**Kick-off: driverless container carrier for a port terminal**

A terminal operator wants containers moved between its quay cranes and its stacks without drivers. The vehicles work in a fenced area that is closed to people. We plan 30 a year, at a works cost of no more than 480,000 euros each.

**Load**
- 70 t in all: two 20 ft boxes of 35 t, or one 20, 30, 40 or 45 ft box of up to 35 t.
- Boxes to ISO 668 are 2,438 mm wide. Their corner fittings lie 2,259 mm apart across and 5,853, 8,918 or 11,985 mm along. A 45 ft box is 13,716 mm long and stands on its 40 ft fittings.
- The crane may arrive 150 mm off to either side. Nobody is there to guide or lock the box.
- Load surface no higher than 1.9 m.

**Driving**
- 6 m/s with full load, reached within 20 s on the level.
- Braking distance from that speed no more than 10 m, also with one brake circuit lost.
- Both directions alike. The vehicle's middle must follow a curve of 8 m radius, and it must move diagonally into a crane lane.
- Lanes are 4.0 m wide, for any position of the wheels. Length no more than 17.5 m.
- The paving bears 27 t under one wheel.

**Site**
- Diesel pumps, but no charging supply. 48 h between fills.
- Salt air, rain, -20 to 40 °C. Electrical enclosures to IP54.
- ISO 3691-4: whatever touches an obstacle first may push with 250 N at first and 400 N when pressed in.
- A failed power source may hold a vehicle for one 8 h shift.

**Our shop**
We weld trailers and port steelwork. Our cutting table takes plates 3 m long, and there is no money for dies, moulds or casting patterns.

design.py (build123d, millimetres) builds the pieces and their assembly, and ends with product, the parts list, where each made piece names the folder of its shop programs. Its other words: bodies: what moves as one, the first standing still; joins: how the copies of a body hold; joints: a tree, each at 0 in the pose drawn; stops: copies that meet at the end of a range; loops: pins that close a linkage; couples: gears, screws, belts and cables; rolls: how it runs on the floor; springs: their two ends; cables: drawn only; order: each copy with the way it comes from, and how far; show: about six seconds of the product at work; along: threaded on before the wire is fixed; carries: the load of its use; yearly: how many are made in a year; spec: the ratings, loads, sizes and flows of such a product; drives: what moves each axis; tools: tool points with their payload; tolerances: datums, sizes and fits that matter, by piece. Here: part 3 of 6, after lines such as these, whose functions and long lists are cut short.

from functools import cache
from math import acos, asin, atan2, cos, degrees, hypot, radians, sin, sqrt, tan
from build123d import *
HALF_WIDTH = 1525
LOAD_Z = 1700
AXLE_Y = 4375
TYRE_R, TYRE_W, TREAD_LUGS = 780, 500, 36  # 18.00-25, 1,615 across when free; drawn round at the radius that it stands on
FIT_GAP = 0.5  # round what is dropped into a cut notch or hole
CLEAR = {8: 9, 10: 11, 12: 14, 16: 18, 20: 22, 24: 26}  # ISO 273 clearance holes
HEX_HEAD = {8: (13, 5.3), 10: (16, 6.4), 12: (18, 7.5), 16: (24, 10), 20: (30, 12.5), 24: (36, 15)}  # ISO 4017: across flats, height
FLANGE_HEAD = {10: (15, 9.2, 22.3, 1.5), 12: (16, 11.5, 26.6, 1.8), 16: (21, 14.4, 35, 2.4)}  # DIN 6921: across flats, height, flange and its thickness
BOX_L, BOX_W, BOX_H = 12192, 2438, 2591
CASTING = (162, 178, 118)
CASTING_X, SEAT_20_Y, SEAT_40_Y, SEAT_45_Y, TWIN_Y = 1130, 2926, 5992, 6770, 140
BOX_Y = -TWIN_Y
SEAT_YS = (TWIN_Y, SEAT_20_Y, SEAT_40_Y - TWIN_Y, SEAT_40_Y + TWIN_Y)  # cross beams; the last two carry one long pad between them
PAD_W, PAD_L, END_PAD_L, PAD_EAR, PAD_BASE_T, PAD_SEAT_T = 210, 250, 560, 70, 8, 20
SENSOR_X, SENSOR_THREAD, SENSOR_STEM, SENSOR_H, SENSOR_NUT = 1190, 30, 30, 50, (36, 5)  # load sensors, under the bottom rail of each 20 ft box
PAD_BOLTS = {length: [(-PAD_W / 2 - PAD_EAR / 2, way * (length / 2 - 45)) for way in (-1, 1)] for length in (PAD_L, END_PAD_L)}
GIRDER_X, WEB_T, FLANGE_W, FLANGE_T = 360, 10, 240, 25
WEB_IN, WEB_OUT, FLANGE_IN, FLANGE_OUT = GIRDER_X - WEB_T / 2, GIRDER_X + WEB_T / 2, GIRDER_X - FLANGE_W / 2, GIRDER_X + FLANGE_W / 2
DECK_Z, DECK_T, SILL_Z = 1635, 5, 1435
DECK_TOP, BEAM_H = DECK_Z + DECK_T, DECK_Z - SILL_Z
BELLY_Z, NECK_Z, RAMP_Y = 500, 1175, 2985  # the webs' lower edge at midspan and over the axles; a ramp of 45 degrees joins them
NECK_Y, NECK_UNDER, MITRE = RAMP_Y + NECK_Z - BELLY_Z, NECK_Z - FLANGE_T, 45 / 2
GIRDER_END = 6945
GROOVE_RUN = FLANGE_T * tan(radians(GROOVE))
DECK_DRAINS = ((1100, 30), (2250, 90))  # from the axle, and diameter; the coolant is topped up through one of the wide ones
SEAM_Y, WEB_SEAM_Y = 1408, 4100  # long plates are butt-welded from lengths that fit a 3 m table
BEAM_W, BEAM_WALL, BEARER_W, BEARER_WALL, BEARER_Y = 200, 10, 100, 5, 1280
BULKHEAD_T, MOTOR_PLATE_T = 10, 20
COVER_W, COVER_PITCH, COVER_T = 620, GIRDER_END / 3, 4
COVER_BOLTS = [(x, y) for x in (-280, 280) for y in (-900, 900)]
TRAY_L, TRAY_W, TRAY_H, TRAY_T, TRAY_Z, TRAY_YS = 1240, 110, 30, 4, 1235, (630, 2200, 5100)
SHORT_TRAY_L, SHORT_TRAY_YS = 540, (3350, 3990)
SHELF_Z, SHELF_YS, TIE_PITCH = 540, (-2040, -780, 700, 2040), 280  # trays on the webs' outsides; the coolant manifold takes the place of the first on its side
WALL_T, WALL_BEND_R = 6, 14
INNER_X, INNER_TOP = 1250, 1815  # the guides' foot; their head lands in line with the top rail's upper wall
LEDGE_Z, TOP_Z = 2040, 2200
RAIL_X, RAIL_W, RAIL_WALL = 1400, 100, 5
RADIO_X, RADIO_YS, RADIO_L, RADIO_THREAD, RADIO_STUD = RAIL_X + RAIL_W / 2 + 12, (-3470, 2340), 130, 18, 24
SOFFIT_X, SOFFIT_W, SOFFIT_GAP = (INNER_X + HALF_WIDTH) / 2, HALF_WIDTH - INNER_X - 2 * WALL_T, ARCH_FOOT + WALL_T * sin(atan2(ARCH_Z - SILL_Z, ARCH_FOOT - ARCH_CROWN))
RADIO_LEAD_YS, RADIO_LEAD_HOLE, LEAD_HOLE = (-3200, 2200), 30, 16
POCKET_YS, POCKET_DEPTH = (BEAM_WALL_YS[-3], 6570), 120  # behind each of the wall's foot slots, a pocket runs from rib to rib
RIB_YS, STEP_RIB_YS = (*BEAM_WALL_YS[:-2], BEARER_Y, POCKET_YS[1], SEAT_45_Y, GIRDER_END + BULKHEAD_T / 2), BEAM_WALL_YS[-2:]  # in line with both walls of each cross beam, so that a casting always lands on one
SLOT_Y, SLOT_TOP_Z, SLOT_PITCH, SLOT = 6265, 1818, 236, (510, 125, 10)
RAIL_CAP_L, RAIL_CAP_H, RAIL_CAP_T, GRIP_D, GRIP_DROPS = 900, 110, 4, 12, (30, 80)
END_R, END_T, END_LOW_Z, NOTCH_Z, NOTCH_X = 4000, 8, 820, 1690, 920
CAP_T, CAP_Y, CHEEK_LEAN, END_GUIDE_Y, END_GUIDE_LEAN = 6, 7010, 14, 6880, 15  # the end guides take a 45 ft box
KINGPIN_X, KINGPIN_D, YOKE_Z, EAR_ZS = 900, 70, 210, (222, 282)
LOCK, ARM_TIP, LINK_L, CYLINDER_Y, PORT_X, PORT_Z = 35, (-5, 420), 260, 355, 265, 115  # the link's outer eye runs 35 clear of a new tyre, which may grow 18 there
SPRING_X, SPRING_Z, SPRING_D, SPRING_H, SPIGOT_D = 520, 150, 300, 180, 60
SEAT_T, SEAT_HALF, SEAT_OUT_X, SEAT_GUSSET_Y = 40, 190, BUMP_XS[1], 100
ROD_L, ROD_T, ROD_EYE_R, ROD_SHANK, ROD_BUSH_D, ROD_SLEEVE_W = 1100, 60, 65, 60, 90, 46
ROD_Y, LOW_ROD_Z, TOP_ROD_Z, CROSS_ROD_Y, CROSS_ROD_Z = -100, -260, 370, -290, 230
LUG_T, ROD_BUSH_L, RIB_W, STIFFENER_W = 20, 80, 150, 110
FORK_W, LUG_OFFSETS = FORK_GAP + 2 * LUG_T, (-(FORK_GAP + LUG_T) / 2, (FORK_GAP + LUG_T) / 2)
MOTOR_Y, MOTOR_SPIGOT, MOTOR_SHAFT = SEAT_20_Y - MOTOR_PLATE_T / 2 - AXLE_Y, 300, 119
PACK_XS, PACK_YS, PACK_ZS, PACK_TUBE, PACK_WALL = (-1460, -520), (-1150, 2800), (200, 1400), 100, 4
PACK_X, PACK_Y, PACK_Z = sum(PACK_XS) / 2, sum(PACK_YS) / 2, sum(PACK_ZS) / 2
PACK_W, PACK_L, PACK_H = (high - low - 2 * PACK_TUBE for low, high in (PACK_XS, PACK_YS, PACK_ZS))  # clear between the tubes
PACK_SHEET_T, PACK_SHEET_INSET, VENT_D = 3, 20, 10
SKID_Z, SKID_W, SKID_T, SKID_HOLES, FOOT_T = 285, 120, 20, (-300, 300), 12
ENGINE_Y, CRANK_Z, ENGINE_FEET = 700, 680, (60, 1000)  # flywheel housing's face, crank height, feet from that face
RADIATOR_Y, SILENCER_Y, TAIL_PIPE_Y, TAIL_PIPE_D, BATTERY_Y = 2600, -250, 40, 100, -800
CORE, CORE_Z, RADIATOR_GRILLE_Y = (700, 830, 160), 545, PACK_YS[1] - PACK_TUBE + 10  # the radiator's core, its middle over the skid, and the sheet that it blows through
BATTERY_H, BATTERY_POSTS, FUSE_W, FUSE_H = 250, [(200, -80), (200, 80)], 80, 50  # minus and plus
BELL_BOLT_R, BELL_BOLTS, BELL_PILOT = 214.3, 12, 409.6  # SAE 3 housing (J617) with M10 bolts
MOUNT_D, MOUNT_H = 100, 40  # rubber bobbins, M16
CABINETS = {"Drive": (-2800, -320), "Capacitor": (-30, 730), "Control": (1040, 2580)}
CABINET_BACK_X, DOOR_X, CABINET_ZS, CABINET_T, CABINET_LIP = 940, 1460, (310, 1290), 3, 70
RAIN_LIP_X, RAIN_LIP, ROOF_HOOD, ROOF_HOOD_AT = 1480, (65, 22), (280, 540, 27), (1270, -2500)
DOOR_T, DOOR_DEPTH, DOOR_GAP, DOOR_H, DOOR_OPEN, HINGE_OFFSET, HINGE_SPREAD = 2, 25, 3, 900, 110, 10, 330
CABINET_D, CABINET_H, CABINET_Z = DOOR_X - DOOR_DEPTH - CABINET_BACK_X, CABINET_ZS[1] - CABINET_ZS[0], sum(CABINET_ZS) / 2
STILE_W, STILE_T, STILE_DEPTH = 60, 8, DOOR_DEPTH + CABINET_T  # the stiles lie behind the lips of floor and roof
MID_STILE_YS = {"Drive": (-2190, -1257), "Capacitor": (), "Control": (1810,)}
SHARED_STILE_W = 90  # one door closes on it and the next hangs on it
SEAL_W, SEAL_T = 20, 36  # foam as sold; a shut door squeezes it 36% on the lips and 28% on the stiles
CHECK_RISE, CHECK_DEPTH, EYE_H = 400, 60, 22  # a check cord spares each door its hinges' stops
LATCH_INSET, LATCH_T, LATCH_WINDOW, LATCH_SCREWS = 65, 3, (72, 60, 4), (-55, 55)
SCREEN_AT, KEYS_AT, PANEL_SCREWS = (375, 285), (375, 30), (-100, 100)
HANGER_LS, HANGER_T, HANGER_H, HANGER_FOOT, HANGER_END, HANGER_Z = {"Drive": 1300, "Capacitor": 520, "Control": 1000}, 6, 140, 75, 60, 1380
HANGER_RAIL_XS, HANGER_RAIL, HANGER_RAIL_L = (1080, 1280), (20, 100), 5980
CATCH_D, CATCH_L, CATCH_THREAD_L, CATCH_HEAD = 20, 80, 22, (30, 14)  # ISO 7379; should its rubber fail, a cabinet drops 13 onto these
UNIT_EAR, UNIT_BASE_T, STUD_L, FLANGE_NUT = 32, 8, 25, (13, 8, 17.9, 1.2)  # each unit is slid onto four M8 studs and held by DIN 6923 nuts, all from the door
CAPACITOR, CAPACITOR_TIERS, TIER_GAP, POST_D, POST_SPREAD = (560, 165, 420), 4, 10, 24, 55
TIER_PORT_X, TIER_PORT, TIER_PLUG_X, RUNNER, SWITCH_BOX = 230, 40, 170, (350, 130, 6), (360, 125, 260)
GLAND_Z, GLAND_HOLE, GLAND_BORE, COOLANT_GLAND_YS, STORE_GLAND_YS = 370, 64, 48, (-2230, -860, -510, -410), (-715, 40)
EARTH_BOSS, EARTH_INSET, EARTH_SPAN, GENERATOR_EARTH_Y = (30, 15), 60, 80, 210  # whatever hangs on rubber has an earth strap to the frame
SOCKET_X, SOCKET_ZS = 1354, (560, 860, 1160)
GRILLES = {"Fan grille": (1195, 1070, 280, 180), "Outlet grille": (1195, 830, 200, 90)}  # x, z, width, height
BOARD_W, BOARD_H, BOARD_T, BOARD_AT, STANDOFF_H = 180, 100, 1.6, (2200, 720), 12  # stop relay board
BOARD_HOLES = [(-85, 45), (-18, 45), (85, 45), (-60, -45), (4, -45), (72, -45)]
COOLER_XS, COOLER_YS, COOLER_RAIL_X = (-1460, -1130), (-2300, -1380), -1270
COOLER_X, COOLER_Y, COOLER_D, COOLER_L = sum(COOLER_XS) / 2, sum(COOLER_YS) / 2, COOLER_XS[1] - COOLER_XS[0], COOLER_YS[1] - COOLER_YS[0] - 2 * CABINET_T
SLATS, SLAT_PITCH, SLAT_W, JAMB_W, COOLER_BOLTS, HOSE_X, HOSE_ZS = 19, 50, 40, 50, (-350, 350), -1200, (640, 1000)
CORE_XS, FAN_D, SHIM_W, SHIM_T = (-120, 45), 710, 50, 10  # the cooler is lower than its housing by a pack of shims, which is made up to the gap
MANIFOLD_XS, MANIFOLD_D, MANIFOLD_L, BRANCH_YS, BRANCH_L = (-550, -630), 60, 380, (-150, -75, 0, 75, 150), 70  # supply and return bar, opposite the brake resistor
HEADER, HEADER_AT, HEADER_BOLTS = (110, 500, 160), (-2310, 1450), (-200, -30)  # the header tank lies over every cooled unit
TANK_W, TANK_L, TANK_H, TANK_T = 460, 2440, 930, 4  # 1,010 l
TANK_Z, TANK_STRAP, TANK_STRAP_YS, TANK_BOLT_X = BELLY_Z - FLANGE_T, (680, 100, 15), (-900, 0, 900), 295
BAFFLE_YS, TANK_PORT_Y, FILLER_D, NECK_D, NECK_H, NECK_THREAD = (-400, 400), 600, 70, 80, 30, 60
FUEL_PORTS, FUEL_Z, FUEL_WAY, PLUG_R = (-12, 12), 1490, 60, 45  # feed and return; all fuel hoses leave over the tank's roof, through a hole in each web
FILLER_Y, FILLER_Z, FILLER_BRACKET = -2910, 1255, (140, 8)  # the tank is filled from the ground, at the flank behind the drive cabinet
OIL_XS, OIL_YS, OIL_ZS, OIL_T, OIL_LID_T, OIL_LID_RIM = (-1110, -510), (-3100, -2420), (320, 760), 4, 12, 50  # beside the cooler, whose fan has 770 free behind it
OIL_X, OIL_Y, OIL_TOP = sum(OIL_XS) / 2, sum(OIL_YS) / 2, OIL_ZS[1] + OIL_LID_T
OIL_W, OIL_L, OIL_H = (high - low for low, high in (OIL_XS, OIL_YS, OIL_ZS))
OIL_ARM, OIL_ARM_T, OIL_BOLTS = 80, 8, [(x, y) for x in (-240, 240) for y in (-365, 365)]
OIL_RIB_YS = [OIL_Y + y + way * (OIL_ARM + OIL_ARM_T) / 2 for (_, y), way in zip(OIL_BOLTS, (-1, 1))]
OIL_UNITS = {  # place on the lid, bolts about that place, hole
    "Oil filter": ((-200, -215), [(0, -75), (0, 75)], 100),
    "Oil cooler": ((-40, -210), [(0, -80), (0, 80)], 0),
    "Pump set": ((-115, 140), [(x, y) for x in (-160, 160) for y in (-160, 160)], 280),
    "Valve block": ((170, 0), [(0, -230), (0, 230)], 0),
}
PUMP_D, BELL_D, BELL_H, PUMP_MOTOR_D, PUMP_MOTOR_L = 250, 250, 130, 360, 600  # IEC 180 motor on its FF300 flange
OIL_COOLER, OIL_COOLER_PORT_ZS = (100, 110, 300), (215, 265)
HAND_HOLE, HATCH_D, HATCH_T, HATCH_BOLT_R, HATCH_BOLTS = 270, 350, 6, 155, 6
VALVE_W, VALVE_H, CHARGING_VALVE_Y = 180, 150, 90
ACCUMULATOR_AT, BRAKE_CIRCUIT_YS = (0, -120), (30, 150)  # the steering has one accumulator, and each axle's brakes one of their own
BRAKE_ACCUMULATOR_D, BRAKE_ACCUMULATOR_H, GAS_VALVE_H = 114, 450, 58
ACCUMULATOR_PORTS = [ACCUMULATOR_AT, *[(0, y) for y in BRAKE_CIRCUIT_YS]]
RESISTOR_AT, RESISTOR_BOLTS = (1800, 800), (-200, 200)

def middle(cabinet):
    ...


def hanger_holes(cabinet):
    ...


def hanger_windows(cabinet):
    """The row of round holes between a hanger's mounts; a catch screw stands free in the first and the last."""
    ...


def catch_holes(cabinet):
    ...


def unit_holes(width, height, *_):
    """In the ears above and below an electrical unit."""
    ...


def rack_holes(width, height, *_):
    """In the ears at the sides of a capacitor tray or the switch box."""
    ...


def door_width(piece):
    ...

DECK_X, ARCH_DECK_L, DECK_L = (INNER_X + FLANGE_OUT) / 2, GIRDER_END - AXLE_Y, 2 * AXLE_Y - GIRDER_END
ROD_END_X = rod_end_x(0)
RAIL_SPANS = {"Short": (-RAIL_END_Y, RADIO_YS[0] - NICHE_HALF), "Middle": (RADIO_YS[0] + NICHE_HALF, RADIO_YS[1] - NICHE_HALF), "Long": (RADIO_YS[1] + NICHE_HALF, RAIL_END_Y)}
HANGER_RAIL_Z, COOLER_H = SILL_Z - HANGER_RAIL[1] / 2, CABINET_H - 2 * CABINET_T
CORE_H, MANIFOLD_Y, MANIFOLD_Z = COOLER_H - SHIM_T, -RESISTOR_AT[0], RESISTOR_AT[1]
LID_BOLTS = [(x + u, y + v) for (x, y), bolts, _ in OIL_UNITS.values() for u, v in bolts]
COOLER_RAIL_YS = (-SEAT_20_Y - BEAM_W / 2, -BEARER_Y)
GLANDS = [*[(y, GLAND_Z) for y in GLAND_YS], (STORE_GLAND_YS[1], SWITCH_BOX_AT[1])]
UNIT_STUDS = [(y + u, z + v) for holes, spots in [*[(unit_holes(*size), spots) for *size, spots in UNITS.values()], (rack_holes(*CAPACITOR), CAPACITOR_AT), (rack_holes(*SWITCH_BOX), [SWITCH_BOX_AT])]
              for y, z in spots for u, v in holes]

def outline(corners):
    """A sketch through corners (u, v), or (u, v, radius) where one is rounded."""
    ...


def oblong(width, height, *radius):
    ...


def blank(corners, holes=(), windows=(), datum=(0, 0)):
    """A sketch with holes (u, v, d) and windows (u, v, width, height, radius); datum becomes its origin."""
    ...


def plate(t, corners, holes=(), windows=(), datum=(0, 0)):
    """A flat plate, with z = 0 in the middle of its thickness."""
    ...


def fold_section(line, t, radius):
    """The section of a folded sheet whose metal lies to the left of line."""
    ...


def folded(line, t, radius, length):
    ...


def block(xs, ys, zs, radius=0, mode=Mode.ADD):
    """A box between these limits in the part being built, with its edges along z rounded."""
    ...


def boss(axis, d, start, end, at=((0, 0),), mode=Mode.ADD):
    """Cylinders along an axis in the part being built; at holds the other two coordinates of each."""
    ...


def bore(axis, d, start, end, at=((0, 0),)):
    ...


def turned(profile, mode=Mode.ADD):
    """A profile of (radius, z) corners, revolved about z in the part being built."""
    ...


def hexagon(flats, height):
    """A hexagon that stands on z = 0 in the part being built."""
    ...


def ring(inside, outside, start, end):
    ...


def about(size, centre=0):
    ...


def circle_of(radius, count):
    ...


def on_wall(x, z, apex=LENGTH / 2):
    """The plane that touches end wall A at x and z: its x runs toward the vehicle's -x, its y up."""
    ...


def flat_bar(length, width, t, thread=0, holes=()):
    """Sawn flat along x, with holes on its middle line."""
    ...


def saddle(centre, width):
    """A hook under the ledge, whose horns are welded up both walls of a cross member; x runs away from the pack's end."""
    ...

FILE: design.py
def make_beam_saddle():
    return saddle(SEAT_20_Y - PACK_YS[1], BEAM_W)


def make_pack_end_sheet():
    return plate(PACK_SHEET_T, oblong(PACK_W, PACK_H), windows=[(x, 70 * k, 270, 40, 10) for x in (-160, 160) for k in range(-5, 6)])


def make_radiator_grille():
    """The pack's end before the core, four fifths open. Fresh air comes in at the pack's open inboard side and its other end."""
    return plate(PACK_SHEET_T, oblong(PACK_W, PACK_H), windows=[(220 * column, SKID_Z + CORE_Z - PACK_Z + 60 * row, 210, 52, 6) for column in (-1, 0, 1) for row in range(-6, 7)])


def make_radiator_seal():
    """Foam between core and grille, as it is squeezed: no hot air finds its way back to the fan."""
    gap = RADIATOR_GRILLE_Y - PACK_SHEET_T / 2 - RADIATOR_Y - CORE[2] / 2
    with BuildPart() as piece:
        block(about(CORE[0]), about(CORE[1]), (0, gap + 0.3))
        block(about(CORE[0] - 2 * SEAL_W), about(CORE[1] - 2 * SEAL_W), (0, 2 * gap), mode=Mode.SUBTRACT)
    return piece.part


def make_pack_sheet():
    return plate(PACK_SHEET_T, oblong(PACK_W, PACK_L / 2), [(0, TAIL_PIPE_Y - PACK_Y + PACK_L / 4, 130)])  # one passes the tail pipe, the others air


def make_rubber_mount():
    with BuildPart() as piece:
        turned([(0, -18), (8, -18), (8, 0), (MOUNT_D / 2, 0), (MOUNT_D / 2, 4), (MOUNT_D / 2 - 5, MOUNT_H / 2, 30), (MOUNT_D / 2, MOUNT_H - 4), (MOUNT_D / 2, MOUNT_H), (8, MOUNT_H), (8, MOUNT_H - 22), (0, MOUNT_H - 22)])
    return piece.part


def make_diesel_engine():
    """Six cylinders in line; the crank runs along y from the face of the SAE 3 flywheel housing."""
    foot = SKID_Z + MOUNT_H - CRANK_Z
    with BuildPart() as piece:
        boss("y", 470, 0, 130)
        crankcase = [(130, -320, 30), (150, -140), (200, -120), (200, 60), (140, 160), (140, 420), (110, 430), (100, 520, 30)]
        extrude(Plane.XZ.offset(-130) * outline(crankcase + [(-x, *rest) for x, *rest in crankcase[::-1]]), -900)
        for y in ENGINE_FEET:
            block(about(690), about(100, y), (foot, foot + FOOT_T), 20)
            block(about(400), about(40, y), (foot, -100))
        boss("y", 260, 1030, 1090)  # damper
        boss("y", 150, 1030, 1100, [(0, 300)])  # water pump
        boss("y", 150, 820, 1060, [(-230, 150)])  # alternator
        boss("y", 120, 130, 400, [(-240, -60)])  # starter
        boss("y", 80, 180, 980, [(200, 340)])  # exhaust manifold
        boss("x", 60, 130, 200, [(205 + 150 * k, 340) for k in range(6)])
        boss("y", 190, 440, 680, [(255, 260)])  # turbocharger
        block((-210, -130), (200, 960), (300, 400), 20)  # inlet manifold
        boss("z", 100, -60, 140, [(-235, 560), (-235, 680)])  # oil and fuel filters
        bore("y", 10, 0, 30, circle_of(BELL_BOLT_R, BELL_BOLTS))
        bore("y", BELL_PILOT, 0, 10)
        bore("z", CLEAR[16], foot, foot + FOOT_T, [(x, y) for x in SKID_HOLES for y in ENGINE_FEET])
    return piece.part


def make_air_filter():
    with BuildPart() as piece:
        boss("y", 250, -330, 60, [(0, 420)])
        boss("y", 110, 60, 130, [(0, 420)])
    return piece.part


def make_generator():
    with BuildPart() as piece:
        turned([(0, -8), (BELL_PILOT / 2 - 0.05, -8), (BELL_PILOT / 2 - 0.05, 0), (235, 0), (235, 15), (185, 15), (185, 110), (230, 130), (230, 540, 30), (0, 540)])
        block((200, 300), about(200), (260, 460), 12)
        bore("z", CLEAR[10], 0, 15, circle_of(BELL_BOLT_R, BELL_BOLTS))
    return piece.part


def skid_foot():
    block(about(680), about(SKID_W), (0, FOOT_T), 15)
    bore("z", CLEAR[16], 0, FOOT_T, [(x, 0) for x in SKID_HOLES])


def fan(axis, d, start, end, centre):
    """A cowl with its motor and blades, on a cooler's core."""
    boss(axis, d, start, end, [centre])
    bore(axis, 0.3 * d, start, end, [(centre[0] + a, centre[1] + b) for a, b in circle_of(0.32 * d, 6)])


def make_engine_radiator():
    with BuildPart() as piece:
        skid_foot()
        block(about(500), about(100), (FOOT_T, 130))
        block(about(CORE[0]), about(CORE[2]), about(CORE[1], CORE_Z))
        fan("y", 620, -200, -CORE[2] / 2, (0, CORE_Z))
    return piece.part


def make_silencer():
    tail = TAIL_PIPE_Y - SILENCER_Y
    with BuildPart() as piece:
        skid_foot()
        turned([(0, FOOT_T), (190, FOOT_T, 30), (190, 850, 60), (0, 850)])
        boss("y", 100, 150, 260, [(0, 720)])
        block(about(120), (150, tail + 60), (100, 220), 30)
        boss("z", TAIL_PIPE_D, 50, 100, [(0, tail)])
        bore("z", TAIL_PIPE_D - 6, 50, 100, [(0, tail)])
    return piece.part


def make_tail_pipe():
    """Clamped on the silencer's stub; it blows down through the pack's floor."""
    r, mouth = TAIL_PIPE_D / 2, PACK_ZS[0] - SKID_Z
    with BuildPart() as piece:
        turned([(r, mouth), (r + 2, mouth), (r + 2, 60), (r + 5, 60), (r + 5, 90), (r, 90)])
    return piece.part


def make_starter_battery():
    with BuildPart() as piece:
        skid_foot()
        block(about(520), about(280), (FOOT_T, BATTERY_H), 12)
        boss("z", 20, BATTERY_H, BATTERY_H + 22, BATTERY_POSTS)
    return piece.part


def make_battery_fuse():
    with BuildPart() as piece:
        block(about(FUSE_W), about(FUSE_W), (0, FUSE_H), 6)
        bore("z", 20, 0, 24)
    return piece.part


# ---- Doors: x runs from the hinge line to the free edge, the face lies on z = 0
def door(name, height=DOOR_H, depth=DOOR_DEPTH, holes=()):
    near, far = HINGE_OFFSET, HINGE_OFFSET + door_width(name)
    corner = 2 * DOOR_T + 1
    with BuildPart() as piece:
        extrude(Plane.XZ * fold_section([(far, -depth), (far, 0), (near, 0), (near, -depth)], DOOR_T, DOOR_T), height / 2 - corner, both=True)
        rim = fold_section([(height / 2, -depth), (height / 2, 0), (-height / 2, 0), (-height / 2, -depth)], DOOR_T, DOOR_T)
        extrude(Plane.YZ.offset((near + far) / 2) * rim, (far - near) / 2 - corner, both=True)
        block(about(LATCH_WINDOW[0], far - LATCH_INSET), about(LATCH_WINDOW[1]), (-DOOR_T, 0), LATCH_WINDOW[2], Mode.SUBTRACT)
        bore("z", 3.8, -DOOR_T, 0, [(far - LATCH_INSET, y) for y in LATCH_SCREWS])
        for x, y, d in holes:
            bore("z", d, -DOOR_T, 0, [(x, y)])
    return piece.part


def make_pack_door():
    return door("Pack door", PACK_H - 4 * DOOR_GAP, STILE_DEPTH)


def make_narrow_door():
    return door("Narrow door")


def make_wide_door():
    return door("Wide door")


def make_capacitor_door():
    return door("Capacitor door")


def make_control_door():
    return door("Control door")


def make_screen_door():
    return door("Screen door", holes=[hole for x, y in (SCREEN_AT, KEYS_AT) for hole in [(x, y, 40), *[(x + u, y, CLEAR[8]) for u in PANEL_SCREWS]]])

def door_seal(name):
    """A frame of foam inside the door's rim, as the shut door squeezes it."""
    width, height, centre = door_width(name) - 4 * DOOR_T, DOOR_H - 4 * DOOR_T, HINGE_OFFSET + door_width(name) / 2
    with BuildPart() as piece:
        block(about(width, centre), about(height), (-DOOR_DEPTH - 0.3, -DOOR_T), SEAL_W / 2)
        block(about(width, centre), about(CABINET_H - 2 * CABINET_LIP), (-STILE_DEPTH - 0.3, -DOOR_T))
        block(about(width - 2 * SEAL_W, centre), about(height - 2 * SEAL_W), (-SEAL_T, 0), mode=Mode.SUBTRACT)
    return piece.part


def make_cord_eye():
    with BuildPart() as piece:
        block(about(40), about(20), (0, 3), 5)
        extrude(Plane.XZ * blank([(-11, 0), (11, 0), (11, EYE_H, 10), (-11, EYE_H, 10)], [(0, 12, 11)]), 2.5, both=True)
    return piece.part


def make_hinge_body():
    """Weld-on hinge along y: two knuckles, the pin, and a back that stops the leaf."""
    stop = Vector(12, 0).rotate(Axis.Z, DOOR_OPEN)
    with BuildPart() as piece:
        extrude(Plane.XZ * outline([(-12, -STILE_DEPTH), (5, -STILE_DEPTH), (5, -12), (0, 0), (stop.X, stop.Y), (-12, stop.Y, 5)]), 45, both=True)
        boss("y", 16, -45, 45)
        bore("y", 16.6, -20.1, 20.1)
        boss("y", 8, -21, 21)
    return piece.part


def make_hinge_leaf():
    with BuildPart() as piece:
        boss("y", 16, -20, 20)
        block((6, HINGE_OFFSET), about(40), (-20, 0))
        bore("y", 8.1, -20, 20)
    return piece.part


def make_latch_plate():
    with BuildPart() as piece:
        block(about(88), about(136), (0, LATCH_T), 12)
        boss("z", 36, LATCH_T, 16)
        bore("z", 16.1, 0, 16)
        bore("z", 5.3, 0, LATCH_T, [(0, y) for y in LATCH_SCREWS])
    return piece.part


def latch_spindle(top):
    """A quarter-turn spindle in the part being built; its tongue lies behind the stile."""
    behind = -STILE_DEPTH - STILE_T
    boss("z", 16, behind - 5, top)
    boss("z", 24, -5, -0.1)
    boss("z", 24, 16.1, top)
    block((-10, LATCH_INSET - 12), about(20), (behind - 5, behind), 5)


def make_latch_handle():
    with BuildPart() as piece:
        latch_spindle(30)
        block(about(24), about(170), (30, 46), 10)
    return piece.part


def make_lock_cam():
    """The electrical cabinets have no handles: only a square key opens them."""
    with BuildPart() as piece:
        latch_spindle(19)
        block(about(8), about(8), (9, 19), mode=Mode.SUBTRACT)
    return piece.part


def make_touch_screen():
    with BuildPart() as piece:
        block(about(300), about(260), (0, 30), 10)
        block(about(250), about(190), (26, 30), 4, Mode.SUBTRACT)
        block(about(300), (122, 130), (30, 60))  # rain hood
        bore("z", 8, 0, 20, [(x, 0) for x in PANEL_SCREWS])
    return piece.part


def make_key_panel():
    with BuildPart() as piece:
        block(about(240), about(80), (0, 24), 8)
        boss("z", 30, 24, 38, [(x, 0) for x in (-75, -25, 25, 75)])
        bore("z", 8, 0, 20, [(x, 0) for x in PANEL_SCREWS])
    return piece.part


# ---- Cabinets
def cabinet_length(cabinet):
    """Between the end sheets."""
    return CABINETS[cabinet][1] - CABINETS[cabinet][0] - 2 * CABINET_T


def cabinet_pan(cabinet):
    """Floor or roof, with the lip that the doors close on."""
    return folded([(0, 0), (CABINET_D, 0), (CABINET_D, CABINET_LIP)], CABINET_T, CABINET_T, cabinet_length(cabinet))


def cabinet_back(cabinet):
    start, end = CABINETS[cabinet]
    holes = [(y, z, 8) for y, z in UNIT_STUDS] + [(y, z, GLAND_HOLE) for y, z in GLANDS] + [(BOARD_AT[0] + u, BOARD_AT[1] + v, 4.2) for u, v in BOARD_HOLES]
    return plate(CABINET_T, oblong(cabinet_length(cabinet), CABINET_H - 2 * CABINET_T), [(y - middle(cabinet), z - CABINET_Z, d) for y, z, d in holes if start < y < end])


def hanger(cabinet):
    """An angle on the roof; its upright lies against the rubber mounts at x = 0."""
    with BuildPart() as piece:
        extrude(fold_section([(0, HANGER_H), (0, 0), (HANGER_FOOT, 0)], HANGER_T, 8), HANGER_LS[cabinet] / 2, both=True)
        bore("x", CLEAR[16], 0, HANGER_T, [(HANGER_Z - CABINET_ZS[1], z) for z in hanger_holes(cabinet)])
        bore("x", 70, 0, HANGER_T, [(78, z) for z in hanger_windows(cabinet)])
    return piece.part


def make_drive_cabinet_pan():
    return cabinet_pan("Drive")


def make_capacitor_cabinet_pan():
    return cabinet_pan("Capacitor")


def make_control_cabinet_pan():
    return cabinet_pan("Control")


def make_drive_cabinet_back():
    return cabinet_back("Drive")


def make_capacitor_cabinet_back():
    return cabinet_back("Capacitor")


def make_control_cabinet_back():
    return cabinet_back("Control")


def make_long_hanger():
    return hanger("Drive")


def make_short_hanger():
    return hanger("Capacitor")


def make_middle_hanger():
    return hanger("Control")


def cabinet_end(holes=(), windows=()):
    (low, high), front = CABINET_ZS, CABINET_BACK_X + CABINET_D
    return plate(CABINET_T, [(CABINET_BACK_X, low), (front, low, 2 * CABINET_T), (front, high, 2 * CABINET_T), (CABINET_BACK_X, high)], holes, windows, datum=(CABINET_BACK_X, CABINET_Z))


def rain_lip(cabinet):
    """Stands out past the doors, with a drip edge."""
    return folded([(-RAIN_LIP[0], 0), (0, 0), (0, -RAIN_LIP[1])], CABINET_T, CABINET_T, cabinet_length(cabinet))


def make_drive_rain_lip():
    return rain_lip("Drive")


def make_control_rain_lip():
    return rain_lip("Control")


def make_roof_hood():
    """The raised cover over the contactor bay."""
    width, length, height = ROOF_HOOD
    return folded([(-width / 2, 0), (-width / 2, height), (width / 2, height), (width / 2, 0)], CABINET_T, CABINET_T, length)


def make_plain_cabinet_end():
    return cabinet_end()


def make_gland_cabinet_end():
    return cabinet_end(holes=[(SOCKET_X, z, GLAND_HOLE) for z in SOCKET_ZS])


def make_vented_cabinet_end():
    return cabinet_end(windows=[(x, z, width - 30, height - 30, 4) for x, z, width, height in GRILLES.values()])


def make_cabinet_stile():
    return flat_bar(CABINET_H - 20, STILE_W, STILE_T)


def make_shared_stile():
    return flat_bar(CABINET_H - 20, SHARED_STILE_W, STILE_T)


def make_hanger_rail():
    with BuildPart() as piece:
        Box(HANGER_RAIL_L, HANGER_RAIL[1], HANGER_RAIL[0])
        bore("z", 16, *about(HANGER_RAIL[0]), [(middle(cabinet) + y, HANGER_Z - HANGER_RAIL_Z) for cabinet in CABINETS for y in hanger_holes(cabinet) + catch_holes(cabinet)])
    return piece.part


def make_cooler_rail():
    with BuildPart() as piece:
        Box(COOLER_RAIL_YS[1] - COOLER_RAIL_YS[0], HANGER_RAIL[1], 2 * HANGER_RAIL[0])
        bore("z", 16, *about(2 * HANGER_RAIL[0]), [(COOLER_Y + y - sum(COOLER_RAIL_YS) / 2, HANGER_Z - HANGER_RAIL_Z) for y in hanger_holes("Capacitor") + catch_holes("Capacitor")])
        bore("z", CLEAR[12], *about(2 * HANGER_RAIL[0]), [(HEADER_AT[0] + y - sum(COOLER_RAIL_YS) / 2, HANGER_Z - HANGER_RAIL_Z) for y in HEADER_BOLTS])
    return piece.part


def grommet(hole, way, wall, rim):
    """Snaps into a hole; the membrane that grips and seals each cable is drawn open"""
    neck = hole / 2
    with BuildPart() as piece:
        turned([(way / 2, -wall - 7), (neck - 2, -wall - 7), (neck + 0.7, -wall - 1), (neck + 0.7, -wall), (neck, -wall), (neck, 0), (neck + rim, 0), (neck + rim, 0.8 * rim, 0.4 * rim), (way / 2, rim)])
    return piece.part


def make_cable_grommet():
    return grommet(GLAND_HOLE, GLAND_BORE, CABINET_T, 13)


def make_stop_lead_grommet():
    return grommet(LEAD_HOLE, 8, END_T + 0.05, 4)


def make_radio_lead_grommet():
    return grommet(RADIO_LEAD_HOLE, 20, WALL_T, 5)


def grille(name):
    """Snap-in filter grille."""
    width, height = GRILLES[name][2:]
    with BuildPart() as piece:
        block(about(width), about(height), (0, 14), 8)
        block(about(width - 30.4), about(height - 30.4), (-40, 0), 4)
        block(about(width - 29), about(20), (-CABINET_T - 3, -CABINET_T))
        block(about(width - 35), about(height - 35), (-40, -1), 3, Mode.SUBTRACT)
        with Locations((0, 0, 14)), GridLocations(0, 18, 1, int(height / 18) - 1):
            Box(width - 40, 9, 16, mode=Mode.SUBTRACT)
    return piece.part


def make_fan_grille():
    return grille("Fan grille")


def make_outlet_grille():
    return grille("Outlet grille")


def housing(width, height, depth, plug_h=0):
    """A box with a lid in the part being built, its back on z = 0; the block under it is the room that its keyed plugs or glands fill."""
    block(about(width), about(height), (0, depth - 8), 10)
    block(about(width - 24), about(height - 24), (depth - 8, depth), 8)
    if plug_h:
        block(about(width - 2 * UNIT_EAR), (-height / 2 - plug_h, -height / 2), (18, depth - 15))


def electrical_unit(width, height, depth, plug_h, _):
    with BuildPart() as piece:
        housing(width, height, depth, plug_h)
        block(about(width), about(height + 2 * UNIT_EAR), (0, UNIT_BASE_T), 10)
        bore("z", CLEAR[8], 0, UNIT_BASE_T, unit_holes(width, height))
    return piece.part


def rack_ears(width, height, _):
    block(about(width + 2 * UNIT_EAR), about(height), (0, UNIT_BASE_T), 10)
    bore("z", CLEAR[10], 0, UNIT_BASE_T, rack_holes(width, height))


def make_capacitor_tier():
    """Sixty cells of 3 V and 3000 F on a cold plate. On its front: two shrouded posts, two self-sealing coolant ports and the monitor's plug."""
    width, height, depth = CAPACITOR
    with BuildPart() as piece:
        housing(width, height, depth - 30)
        rack_ears(*CAPACITOR)
        boss("z", POST_D, depth - 30, depth, [(-POST_SPREAD, 0), (POST_SPREAD, 0)])
        for x in (-TIER_PORT_X, TIER_PORT_X, TIER_PLUG_X):
            block(about(TIER_PORT, x), about(TIER_PORT), (depth - 30, depth + 10), 6)
    return piece.part


def make_capacitor_switch_box():
    with BuildPart() as piece:
        housing(*SWITCH_BOX)
        rack_ears(*SWITCH_BOX)
        boss("z", 70, SWITCH_BOX[2], SWITCH_BOX[2] + 20)
        block(about(90), about(18), (SWITCH_BOX[2] + 20, SWITCH_BOX[2] + 50), 6)  # the service disconnect's handle
    return piece.part


def make_tray_runner():
    return flat_bar(*RUNNER)


def make_earth_boss():
    return ring(8, EARTH_BOSS[0], 0, EARTH_BOSS[1])


def make_stop_relay_board():
    with BuildPart() as piece:
        extrude(blank(oblong(BOARD_W, BOARD_H), [(x, y, 3.2) for x, y in BOARD_HOLES]), BOARD_T)
    return piece.part


def make_board_standoff():
    return ring(3, 4.2, 0, STANDOFF_H)


def make_brake_resistor():
    with BuildPart() as piece:
        block(about(520), about(300), (0, 150), 15)
        with Locations((0, 0, 150)), GridLocations(0, 36, 1, 7):
            Box(520, 16, 60, mode=Mode.SUBTRACT)
        bore("z", 12, 0, 25, [(x, 0) for x in RESISTOR_BOLTS])
    return piece.part


# ---- Cooler of the electric drives
def make_cooler_cheek():
    return plate(CABINET_T, oblong(COOLER_D, CABINET_H, 3), [(HOSE_X - COOLER_X, z - CABINET_Z, GLAND_HOLE) for z in HOSE_ZS])


def make_cooler_pan():
    return plate(CABINET_T, oblong(COOLER_D, COOLER_L), [(0, y, CLEAR[16]) for y in COOLER_BOLTS])


def make_louvre_slat():
    return flat_bar(COOLER_L, SLAT_W, CABINET_T)


def make_louvre_jamb():
    return flat_bar(COOLER_H, JAMB_W, CABINET_T)


def make_drive_cooler():
    """Core, fan and pump, standing on z = 0."""
    inlet, outlet = (z - CABINET_ZS[0] - CABINET_T for z in HOSE_ZS)
    with BuildPart() as piece:
        block(CORE_XS, about(860), (0, CORE_H), 10)
        fan("x", FAN_D, CORE_XS[1], 160, (0, 540))
        boss("y", 130, -420, -180, [(80, 90)])
        block((CORE_XS[1], 125), (-430, -370), about(60, outlet))  # from here the make-up hose loops outside the cheek to the pump's inlet
        block((65, 125), (-430, -370), (90, inlet + 30))
        for span in ((0, 30), (CORE_H - 30, CORE_H)):
            bore("z", 12, *span, [(0, y) for y in COOLER_BOLTS])
    return piece.part


def make_cooler_shim():
    """A pack of slotted leaves, drawn as one"""
    with BuildPart() as piece:
        block(about(SHIM_W), about(SHIM_W), (0, SHIM_T), 4)
        block((-SHIM_W, CLEAR[12] / 2), about(CLEAR[12]), (0, SHIM_T), 6, Mode.SUBTRACT)
    return piece.part


def make_coolant_manifold():
    """Its back lies on z = 0. Each bar has five valved branches downward and one upward, and an air vent."""
    bars = [-WEB_OUT - x for x in MANIFOLD_XS]
    with BuildPart() as piece:
        block(about(MANIFOLD_L + 60), about(2 * MANIFOLD_D), (0, 20), 10)
        for x in about(MANIFOLD_L - 150):
            block(about(10, x), about(MANIFOLD_D - 10), (20, bars[-1]))
        boss("x", MANIFOLD_D, *about(MANIFOLD_L), [(0, z) for z in bars])
        boss("y", 36, -BRANCH_L, 0, [(x, z) for x in BRANCH_YS for z in bars])
        boss("y", 36, 0, BRANCH_L, [(-BRANCH_YS[0], z) for z in bars])
        boss("y", 20, 0, BRANCH_L, [(0, z) for z in bars])
        bore("z", 12, 0, 20, [(x, 0) for x in RESISTOR_BOLTS])
    return piece.part


def make_header_tank():
    """Stands on z = 0, with a tab down to the cooler rail and its pressure cap under a hole in the deck."""
    (width, length, height), rail, bolt_z = HEADER, COOLER_RAIL_X + HANGER_RAIL[0] + SENSOR_X, HANGER_Z - HEADER_AT[1]
    with BuildPart() as piece:
        block(about(width), about(length), (0, height), 20)
        block((rail, rail + 20), (HEADER_BOLTS[0] - 20, HEADER_BOLTS[1] + 20), (bolt_z - 25, 20))
        boss("z", 50, height, height + 20, [(0, DECK_DRAINS[1][0] - AXLE_Y - HEADER_AT[0])])
        bore("x", 12, rail, rail + 20, [(y, bolt_z) for y in HEADER_BOLTS])
    return piece.part


# ---- Fuel tank and hydraulic unit
def make_tank_shell():
    """Floor and one side; turned over, it is the roof and the other side."""
    with BuildPart() as piece:
        extrude(fold_section([(TANK_T - TANK_W / 2, -TANK_H / 2), (TANK_W / 2, -TANK_H / 2), (TANK_W / 2, TANK_H / 2)], TANK_T, 5), TANK_L / 2 - TANK_T, both=True)
        bore("y", FILLER_D + FIT_GAP, -TANK_H / 2, 0, [(0, -TANK_PORT_Y), (0, TANK_PORT_Y)])
    return piece.part


def make_tank_end():
    return plate(TANK_T, oblong(TANK_W, TANK_H))


def make_tank_baffle():
    x, z = TANK_W / 2 - TANK_T, TANK_H / 2 - TANK_T
    right = [(x - 50, -z), (x, 50 - z), (x, z - 50), (x - 50, z)]
    return plate(TANK_T, right + [(-u, v) for u, v in right[::-1]], [(0, -200, 160), (0, 200, 160)])


def make_tank_strap():
    return flat_bar(*TANK_STRAP, CLEAR[20], (-TANK_BOLT_X, TANK_BOLT_X))


def make_tank_neck():
    with BuildPart() as piece:
        turned([(NECK_THREAD / 2, -TANK_T), (FILLER_D / 2, -TANK_T), (FILLER_D / 2, 0), (NECK_D / 2, 0), (NECK_D / 2, NECK_H), (NECK_THREAD / 2, NECK_H)])
    return piece.part


def tank_plug(height):
    turned([(0, -NECK_H), (NECK_THREAD / 2, -NECK_H), (NECK_THREAD / 2, 0), (PLUG_R, 0), (PLUG_R, height, 3), (0, height)])


def make_tank_outlet():
    """In the roof. Its stem holds both dip tubes and the level sender, its head the valve that shuts without current, so that a torn hose can't siphon."""
    with BuildPart() as piece:
        tank_plug(FUEL_Z - TANK_Z - TANK_H)
        boss("z", 40, 20 - NECK_H - TANK_H, 0)
    return piece.part


def make_fill_valve():
    """In the roof; its float ends the filling."""
    with BuildPart() as piece:
        tank_plug(FUEL_Z - TANK_Z - TANK_H)
        boss("z", 50, -160, 120)
    return piece.part


def make_drain_plug():
    with BuildPart() as piece:
        tank_plug(6)
        hexagon(36, 20)
    return piece.part


def make_filler_bracket():
    """Hangs from the outer hanger rail, with the coupling at its origin."""
    half, top = FILLER_BRACKET[0] / 2, SILL_Z - 20 - FILLER_Z
    return plate(FILLER_BRACKET[1], [(-half, -half, 30), (half, -half, 30), (half, top), (-half, top)], [(0, 0, FILLER_D + FIT_GAP)])


def make_filler_coupling():
    with BuildPart() as piece:
        tank_plug(50)
        block(about(76), about(16), (50, 70), 6)  # the cap's grip
        boss("z", 38, -2 * NECK_H, 0)
    return piece.part


def make_oil_tank_trough():
    with BuildPart() as piece:
        add(folded([(-OIL_W / 2, OIL_H), (-OIL_W / 2, 0), (OIL_W / 2, 0), (OIL_W / 2, OIL_H)], OIL_T, 5, OIL_L - 2 * OIL_T))
        bore("y", FILLER_D + FIT_GAP, 0, OIL_T)  # drain
    return piece.part


def oil_tank_end(*holes):
    return plate(OIL_T, [(-OIL_W / 2, OIL_H), (-OIL_W / 2, 0, 9), (OIL_W / 2, 0, 9), (OIL_W / 2, OIL_H)], holes)


def make_oil_tank_end():
    return oil_tank_end()


def make_oil_tank_port_end():
    """The tank is cleaned through it, after welding and at each oil change."""
    return oil_tank_end((0, OIL_H / 2, HAND_HOLE))


def make_cover_ring():
    with BuildPart() as piece:
        add(ring(HAND_HOLE, HATCH_D, 0, OIL_LID_T))
        bore("z", 10, 0, OIL_LID_T, circle_of(HATCH_BOLT_R, HATCH_BOLTS))
    return piece.part


def make_cleaning_cover():
    with BuildPart() as piece:
        turned([(0, 0), (HATCH_D / 2, 0), (HATCH_D / 2, HATCH_T), (HAND_HOLE / 2, HATCH_T), (HAND_HOLE / 2 - 15, 16), (0, 16)])
        block(about(36), about(127, 50), (16, 34), 12)  # sight glass
        bore("z", CLEAR[10], 0, HATCH_T, circle_of(HATCH_BOLT_R, HATCH_BOLTS))
    return piece.part


def make_oil_tank_lid():
    holes = [(x, y, 12) for x, y in OIL_BOLTS + LID_BOLTS] + [(*at, d) for at, _, d in OIL_UNITS.values() if d]
    return plate(OIL_LID_T, oblong(OIL_W + 20, OIL_L + 2 * OIL_LID_RIM, 15), holes)


def make_oil_tank_arm():
    """A flat on its side, from the girder's web out over the lid."""
    length = -WEB_OUT - OIL_XS[0]
    return flat_bar(length, OIL_ARM, OIL_ARM_T, CLEAR[16], {OIL_W / 2 - length / 2 + x for x, _ in OIL_BOLTS})


def oil_rib(foot_z, back, holes=()):
    """Stiffens an arm; its leg stands on the girder's lower flange."""
    tip, leg, foot = OIL_XS[0] + WEB_OUT, WEB_OUT - FLANGE_OUT, foot_z - OIL_TOP
    return plate(OIL_ARM_T, [(0, foot), *back, (tip, 60), (tip, 0), (leg, 0, 15), (leg, foot)], holes)


def make_oil_arm_rib():
    return oil_rib(BELLY_Z, [(0, 200)])


def make_oil_arm_post():
    """Over the ramp the leg is short, so this rib also runs up to the top flange; an antenna's lead passes its hole."""
    top, leg = DECK_Z - OIL_TOP, WEB_OUT - FLANGE_OUT
    return oil_rib(BELLY_Z + OIL_ARM_T / 2 - OIL_RIB_YS[0] - RAMP_Y, [(0, top), (leg, top), (-200, 160, 100)], [(-85, SILL_Z - 25 - OIL_TOP, RADIO_LEAD_HOLE)])


def lid_flange(name, width):
    """The foot by which a unit is bolted on the oil tank's lid."""
    bolts = OIL_UNITS[name][1]
    block(about(width), about(2 * bolts[-1][1] + 40), (0, FOOT_T), 18)
    bore("z", CLEAR[12], 0, FOOT_T, bolts)


def make_pump_set():
    """The motor stands on its bell housing; the pump and its suction pipe hang in the oil."""
    pump, bell, motor, top = PUMP_D / 2, BELL_D / 2, PUMP_MOTOR_D / 2, BELL_H + PUMP_MOTOR_L
    with BuildPart() as piece:
        lid_flange("Pump set", PUMP_MOTOR_D)
        turned([(0, -400), (32, -400), (32, -320), (pump, -320, 30), (pump, 0), (bell, FOOT_T), (bell, BELL_H), (motor - 5, BELL_H), (motor - 5, BELL_H + 35), (motor - 30, BELL_H + 35),
                (motor, BELL_H + 90), (motor, top, 40), (0, top)])
        block(about(150), (-motor - 80, 30 - motor), (480, 640), 10)
    return piece.part


def make_valve_block():
    """The pump's oil meets the charging valve first, which serves the two brake circuits before the steering.

    Each brake circuit lies behind a check valve of its own, with its accumulator, pressure sensor, drain valve and one axle's brake valve,
    so that neither the steering, a stopped pump nor the other circuit can draw on it.
    """
    side = VALVE_W / 2
    with BuildPart() as piece:
        lid_flange("Valve block", VALVE_W)
        block(about(VALVE_W), about(400), (FOOT_T, VALVE_H), 6)
        bore("z", 30, VALVE_H - 30, VALVE_H, ACCUMULATOR_PORTS)
        boss("x", 50, -VALVE_W / 2 - 30, -VALVE_W / 2, [(y, z) for y in (-125, -70) for z in (60, 120)])  # solenoids
        boss("x", 32, -VALVE_W / 2 - 14, -VALVE_W / 2, [(y, z) for y in (20, 70) for z in (60, 120)])  # shock valves
        boss("x", 50, side, side + 50, [(CHARGING_VALVE_Y, 50)])  # charging valve
        boss("x", 24, side, side + 10, [(y, 40) for y in BRAKE_CIRCUIT_YS])  # check valves
        boss("x", 20, side, side + 30, [(y, 75) for y in BRAKE_CIRCUIT_YS])  # drain valves
        boss("x", 27, side, side + 50, [(y, 120) for y in BRAKE_CIRCUIT_YS])  # pressure sensors
    return piece.part


def make_accumulator():
    with BuildPart() as piece:
        turned([(0, -24), (15, -24), (15, 0), (25, 0), (25, 30), (85, 30, 55), (85, 400, 80), (0, 400)])
    return piece.part


def make_brake_accumulator():
    shell, top = BRAKE_ACCUMULATOR_D / 2, BRAKE_ACCUMULATOR_H
    with BuildPart() as piece:
        hexagon(46, 30)
        boss("z", 30, -24, 0)
        turned([(0, 30), (shell, 30, 28), (shell, top, 38), (0, top)])
        boss("z", 32, top, top + GAS_VALVE_H)  # the gas valve's cap
    return piece.part


def make_oil_filter():
    with BuildPart() as piece:
        lid_flange("Oil filter", 130)
        turned([(0, -260), (45, -260), (45, FOOT_T), (55, FOOT_T), (55, 90, 15), (0, 90)])
    return piece.part


def make_oil_cooler():
    """Brazed plates between the returning oil and the drives' coolant."""
    with BuildPart() as piece:
        lid_flange("Oil cooler", OIL_COOLER[0])
        block(about(OIL_COOLER[0]), about(OIL_COOLER[1]), (FOOT_T, OIL_COOLER[2]), 10)
    return piece.part


# ---- Fasteners
@cache
def make_bolt(d, length):
    with BuildPart() as piece:
        hexagon(*HEX_HEAD[d])
        boss("z", d, -length, 0)
    return piece.part


@cache
def make_flange_bolt(d, length):
    flats, height, flange_d, flange_t = FLANGE_HEAD[d]
    with BuildPart() as piece:
        hexagon(flats, height)
        boss("z", flange_d, 0, flange_t)
        boss("z", d, -length, 0)
    return piece.part


def make_unit_stud():
    with BuildPart() as piece:
        turned([(0, -1.8), (6.25, -1.8), (6.25, 0), (4, 0), (4, STUD_L - 1), (3, STUD_L), (0, STUD_L)])
    return piece.part


def make_unit_nut():
    flats, height, flange_d, flange_t = FLANGE_NUT
    with BuildPart() as piece:
        hexagon(flats, height)
        boss("z", flange_d, 0, flange_t)
        bore("z", 8, 0, height)
    return piece.part


def make_catch_screw():
    top = CATCH_L + CATCH_HEAD[1]
    with BuildPart() as piece:
        boss("z", 16, -CATCH_THREAD_L, 0)
        boss("z", CATCH_D, 0, CATCH_L)
        boss("z", CATCH_HEAD[0], CATCH_L, top)
        with BuildSketch(Plane.XY.offset(top)):
            RegularPolygon(5, 6, major_radius=False)
        extrude(amount=-9, mode=Mode.SUBTRACT)
    return piece.part


def pan_screw(d, length, head_d, head_h):
    with BuildPart() as piece:
        turned([(0, -length), (d / 2, -length), (d / 2, 0), (head_d / 2, 0), (head_d / 2, head_h, head_h / 2), (0, head_h)])
    return piece.part


def make_board_screw():
    return pan_screw(3, 6, 5.6, 2.4)


def make_latch_screw():
    return pan_screw(4.8, 9.5, 9.1, 4)


# ---- The load
def make_container():
    x, y = BOX_W / 2, BOX_L / 2
    trough = outline([(-104, 1), (-35, -36), (35, -36), (104, 1)]).face()
    with BuildPart() as piece:
        block(about(BOX_W - 10), about(BOX_L - 10), (15, BOX_H - 10))
        sides = [Pos(way * (x - 5), 278 * k, 160) * Rot(0, 0, -90 * way) * trough for way in (-1, 1) for k in range(-20, 21)]
        front = [Pos(250 * (k + 0.5), 5 - y, 160) * Rot(0, 0, 180) * trough for k in range(-4, 4)]
        extrude(Sketch(sides + front), BOX_H - 260, dir=(0, 0, 1), mode=Mode.SUBTRACT)
        with Locations((0, 0, CASTING[2] / 2), (0, 0, BOX_H - CASTING[2] / 2)), GridLocations(BOX_W - CASTING[0], BOX_L - CASTING[1], 2, 2):
            Box(*CASTING)
        block(about(1029), (-y, 3150 - y), (0, 130), mode=Mode.SUBTRACT)  # gooseneck tunnel
        block(about(BOX_W - 330), (y - 50, y), (160, BOX_H - 130), mode=Mode.SUBTRACT)  # doors
        boss("z", 34, 150, BOX_H - 120, [(u, y - 28) for u in (-750, -250, 250, 750)])
        block(about(BOX_W - 100), about(BOX_L - 160), (170, BOX_H - 30), mode=Mode.SUBTRACT)
        block(about(10), (y - 90, y), (170, BOX_H - 130), mode=Mode.SUBTRACT)
    return piece.part


# ---- Places
def facing(origin, z_dir, x_dir=None):
    return Location(Plane(origin, x_dir or ((0, 1, 0) if abs(z_dir[0]) > 0.5 else (1, 0, 0)), z_dir))


def along(x, y, z):
    """For a plate that stands along the vehicle."""
    return facing((x, y, z), (1, 0, 0))


def across(x, y, z):
    """For a plate that stands across it."""
    return facing((x, y, z), (0, -1, 0))


def below(x, y, z):
    return facing((x, y, z), (0, 0, -1))


def mirrored(place, sx, sy, even):
    """The mirror image of a place, for a piece that is the same both ways along its own axis even."""
    plane = Plane(place)
    origin, x_dir, z_dir = (Vector(sx * v.X, sy * v.Y, v.Z) for v in (plane.origin, plane.x_dir, plane.z_dir))
    return Location(Plane(origin, -x_dir if even == "x" else x_dir, -z_dir if even == "z" else z_dir))


def sides(*places, even="z"):
    return [*places, *[mirrored(place, -1, 1, even) for place in places]]


def ends(*places):
    """At end A, and turned half round at end B."""
    return [*places, *[Rot(0, 0, 180) * place for place in places]]


def corners(*places, even="z"):
    return ends(*sides(*places, even=even))


def on(piece, *places):
    """Places on each copy of a piece."""
    return [base * place for base in AT[piece] for place in places]


def on_walls(xs, z):
    return ends(*[on_wall(way * x, z).location for x in xs for way in (1, -1)])


def rod_place(start, end, pin_way):
    return facing(start, pin_way, tuple(Vector(end) - Vector(start)))


def link_place():
    return rod_place((ROD_END_X, CYLINDER_Y, 0), (KINGPIN_X + ARM_TIP[0], ARM_TIP[1], 0), (0, 0, 1))


def cabinet_pans(cabinet):
    return [across(CABINET_BACK_X, middle(cabinet), CABINET_ZS[0]), facing((CABINET_BACK_X, middle(cabinet), CABINET_ZS[1]), (0, 1, 0))]


def hangers(y, xs, rail_t):
    """A pair of hangers, their feet turned away from the rails at xs."""
    return [Pos(x + way * (rail_t / 2 + MOUNT_H), y, CABINET_ZS[1]) * Rot(0, 0, 90 - 90 * way) * across(0, 0, 0) for x, way in zip(xs, (-1, 1))]


def cabinet_ends(*which):
    return [across(CABINET_BACK_X, CABINETS[cabinet][end] + (0.5 - end) * CABINET_T, CABINET_Z) for cabinet, end in which]


def stile_ys(cabinet):
    return [*about(cabinet_length(cabinet) - STILE_W, middle(cabinet)), *MID_STILE_YS[cabinet]]


def half_drop(t, lean):
    return t / 2 * sin(radians(lean))


AT = {}  # where the copies of each piece stand

# Girders, cross members and deck
AT["Middle web"] = sides(along(GIRDER_X, 0, DECK_Z))
AT["Ramp web"] = corners(along(GIRDER_X, SEAM_Y, DECK_Z))
AT["End web"] = corners(along(GIRDER_X, WEB_SEAM_Y, DECK_Z))
AT["Top flange"] = ends(*[Pos(GIRDER_X, k * COVER_PITCH + GROOVE_RUN, DECK_Z + FLANGE_T) * Rot(0, 0, 90) for k in (-3, -1, 1)])
AT["Belly flange"] = ends(Pos(GIRDER_X, -RAMP_Y, BELLY_Z) * Rot(0, 0, 90))
AT["Ramp flange"] = corners(facing((GIRDER_X, RAMP_Y, BELLY_Z), (0, -1, 1), (0, 1, 1)), even="y")
AT["Neck flange"] = corners(Pos(GIRDER_X, NECK_Y, NECK_Z) * Rot(0, 0, 90), even="y")
AT["Cross beam"] = ends(*[along(0, y, SILL_Z + BEAM_H / 2) for y in SEAT_YS])
AT["Cross bearer"] = ends(along(0, BEARER_Y, SILL_Z + BEAM_H / 2))
AT["Tank bulkhead"] = ends(across(0, BEARER_Y, SILL_Z))
AT["Motor bulkhead"] = ends(across(0, SEAT_20_Y, SILL_Z))

AT["Axle bulkhead"] = ends(across(0, AXLE_Y, SILL_Z))
AT["Seat bulkhead"] = ends(*[across(0, y, SILL_Z) for y in SEAT_YS[2:]])
AT["End bulkhead"] = ends(across(0, RIB_YS[-1], SILL_Z))
AT["Outrigger"] = corners(across(WEB_OUT, SEAT_YS[2], SILL_Z))
AT["Seat knee"] = corners(across(WEB_OUT, SEAT_YS[3], SILL_Z))
AT["Spring seat"] = corners(Pos(SPRING_X, AXLE_Y, NECK_UNDER - SEAT_T / 2))
AT["Seat gusset"] = corners(*[across(WEB_OUT, y, NECK_Z) for y in about(2 * SEAT_GUSSET_Y, AXLE_Y)])
AT["Low rod lug"] = corners(*[along(GIRDER_X + offset, AXLE_Y + ROD_Y - ROD_L, TYRE_R + LOW_ROD_Z) for offset in LUG_OFFSETS])
AT["Top rod lug"] = ends(*[along(offset, AXLE_Y + ROD_Y - ROD_L, TYRE_R + TOP_ROD_Z) for offset in LUG_OFFSETS])
AT["Cross rod lug"] = ends(*[across(-ROD_L / 2, AXLE_Y + CROSS_ROD_Y + offset, TYRE_R + CROSS_ROD_Z) for offset in LUG_OFFSETS])
AT["Bulkhead rib"] = ends(Pos(0, AXLE_Y + MOTOR_Y - RIB_W / 2, TYRE_R + TOP_ROD_Z))
AT["Web stiffener"] = ends(*[facing((-WEB_OUT - STIFFENER_W / 2, AXLE_Y + CROSS_ROD_Y + offset, (NECK_Z + DECK_Z) / 2), (0, 1, 0), (0, 0, 1)) for offset in LUG_OFFSETS])
AT["Web stiffener"] += corners(*[facing((WEB_OUT + STIFFENER_W / 2, y, z + (DECK_Z - NECK_Z) / 2), (0, 1, 0), (0, 0, 1)) for y, z in ((RAMP_Y - LUG_T / 2, BELLY_Z), (NECK_Y + LUG_T / 2, NECK_Z))])
AT["Kink stiffener"] = corners(across(WEB_IN, NECK_Y + LUG_T / 2, NECK_Z))
AT["Short cable tray"] = corners(*[across(WEB_IN, y, TRAY_Z) for y in SHORT_TRAY_YS])
STIFFENERS, TRAYS = ("Web stiffener", "Kink stiffener"), ("Cable tray", "Short cable tray")
AT["Cable tray"] = corners(*[across(WEB_IN, y, TRAY_Z) for y in TRAY_YS])
AT["Cable tray"] += [facing((side * WEB_OUT, y, SHELF_Z), (0, side, 0), (-side, 0, 0)) for side, ys in ((1, SHELF_YS), (-1, SHELF_YS[1:])) for y in ys]
AT["Deck plate"] = corners(Pos(DECK_X, DECK_L / 2, DECK_Z + DECK_T / 2))
AT["Arch deck plate"] = corners(*[Pos(DECK_X, AXLE_Y, DECK_Z + DECK_T / 2) * Rot(turn, 0, 0) for turn in (0, 180)])
DECKS = ("Deck plate", "Arch deck plate")
AT["Load sensor"] = [Pos(SENSOR_X, y, DECK_TOP) for y in about(DECK_L)]
AT["Sensor nut"] = on("Load sensor", below(0, 0, -DECK_T))
AT["Towing eye"] = corners(along(GIRDER_X, GIRDER_END + BULKHEAD_T, END_LOW_Z))
AT["Nose deck"] = ends(Pos(0, GIRDER_END, DECK_Z))
AT["Deck cover"] = [Pos(0, (k + 0.5) * COVER_PITCH, DECK_Z + FLANGE_T + COVER_T / 2) for k in range(-3, 3)]
AT["Cover bolt"] = on("Deck cover", *[Pos(x, y, COVER_T / 2) for x, y in COVER_BOLTS])
AT["Pad seat"] = corners(*[Pos(CASTING_X, y, DECK_TOP + PAD_SEAT_T / 2) for y in (TWIN_Y, SEAT_20_Y)], even="y")
AT["End pad seat"] = corners(Pos(CASTING_X, SEAT_40_Y, DECK_TOP + PAD_SEAT_T / 2), even="y")
AT["Container pad"], AT["End pad"] = (on(seat, Pos(0, 0, PAD_SEAT_T / 2)) for seat in ("Pad seat", "End pad seat"))
PADS = {"Container pad": PAD_L, "End pad": END_PAD_L}
AT["Pad bolt"] = [place for pad, length in PADS.items() for place in on(pad, *[Pos(x, y, PAD_BASE_T) for x, y in PAD_BOLTS[length]])]
AT["Container"] = [Pos(0, BOX_Y, LOAD_Z)]

# Side walls
AT["Middle inner wall"] = sides(along(INNER_X + WALL_T / 2, 0, SILL_Z))
AT["Arch inner wall"] = corners(along(INNER_X + WALL_T / 2, -AXLE_Y, SILL_Z))
AT["End inner wall"] = corners(along(INNER_X + WALL_T / 2, AXLE_Y, SILL_Z))
AT["Soffit"] = sides(*[Pos(SOFFIT_X, k * 2 * (AXLE_Y - SOFFIT_GAP) / 3, SILL_Z + WALL_T / 2) for k in (-1, 0, 1)])
AT["End soffit"] = corners(Pos(SOFFIT_X, AXLE_Y + SOFFIT_GAP, SILL_Z + WALL_T / 2))
AT["Arch liner"] = corners(along(SOFFIT_X, AXLE_Y, SILL_Z))
AT["Wall rib"] = corners(*[across(SOFFIT_X, y, SILL_Z) for y in RIB_YS])
AT["Step rib"] = corners(*[across(SOFFIT_X, y, SILL_Z) for y in STEP_RIB_YS])
AT["Step pocket"] = corners(*[across(HALF_WIDTH - WALL_T, sum(POCKET_YS) / 2, SLOT_TOP_Z - k * SLOT_PITCH) for k in range(2)])
RIBS = ("Wall rib", "Step rib")
AT["Middle skin"] = ends(along(HALF_WIDTH, -SEAM_Y, SILL_Z))
AT["Right arch skin"] = ends(along(HALF_WIDTH, SEAM_Y, SILL_Z))
AT["Left arch skin"] = ends(along(HALF_WIDTH, -SEAM_Y, SILL_Z))
AT["Right end skin"] = ends(along(HALF_WIDTH, AXLE_Y, SILL_Z))
AT["Left end skin"] = ends(along(HALF_WIDTH, -AXLE_Y, SILL_Z))
for which, span in RAIL_SPANS.items():
    AT[f"{which} top rail"] = sides(across(RAIL_X + RAIL_W / 2, sum(span) / 2, (LEDGE_Z + TOP_Z) / 2))
AT["Rail end"] = sides(*[across(RAIL_X + RAIL_W / 2, y + way * RAIL_WALL / 2, (LEDGE_Z + TOP_Z) / 2) for span in RAIL_SPANS.values() for y, way in zip(span, (-1, 1))])
AT["Niche back"] = sides(*[along(RAIL_X + RAIL_WALL / 2, y, (LEDGE_Z + TOP_Z) / 2) for y in RADIO_YS])
AT["Rail cap"] = sides(across(RAIL_X + RAIL_W, RAIL_CAP_L / 2 + 10 - CAP_Y, TOP_Z))
AT["Grip rib"] = on("Rail cap", *[Pos(RAIL_CAP_T + GRIP_D / 2, -drop) for drop in GRIP_DROPS])
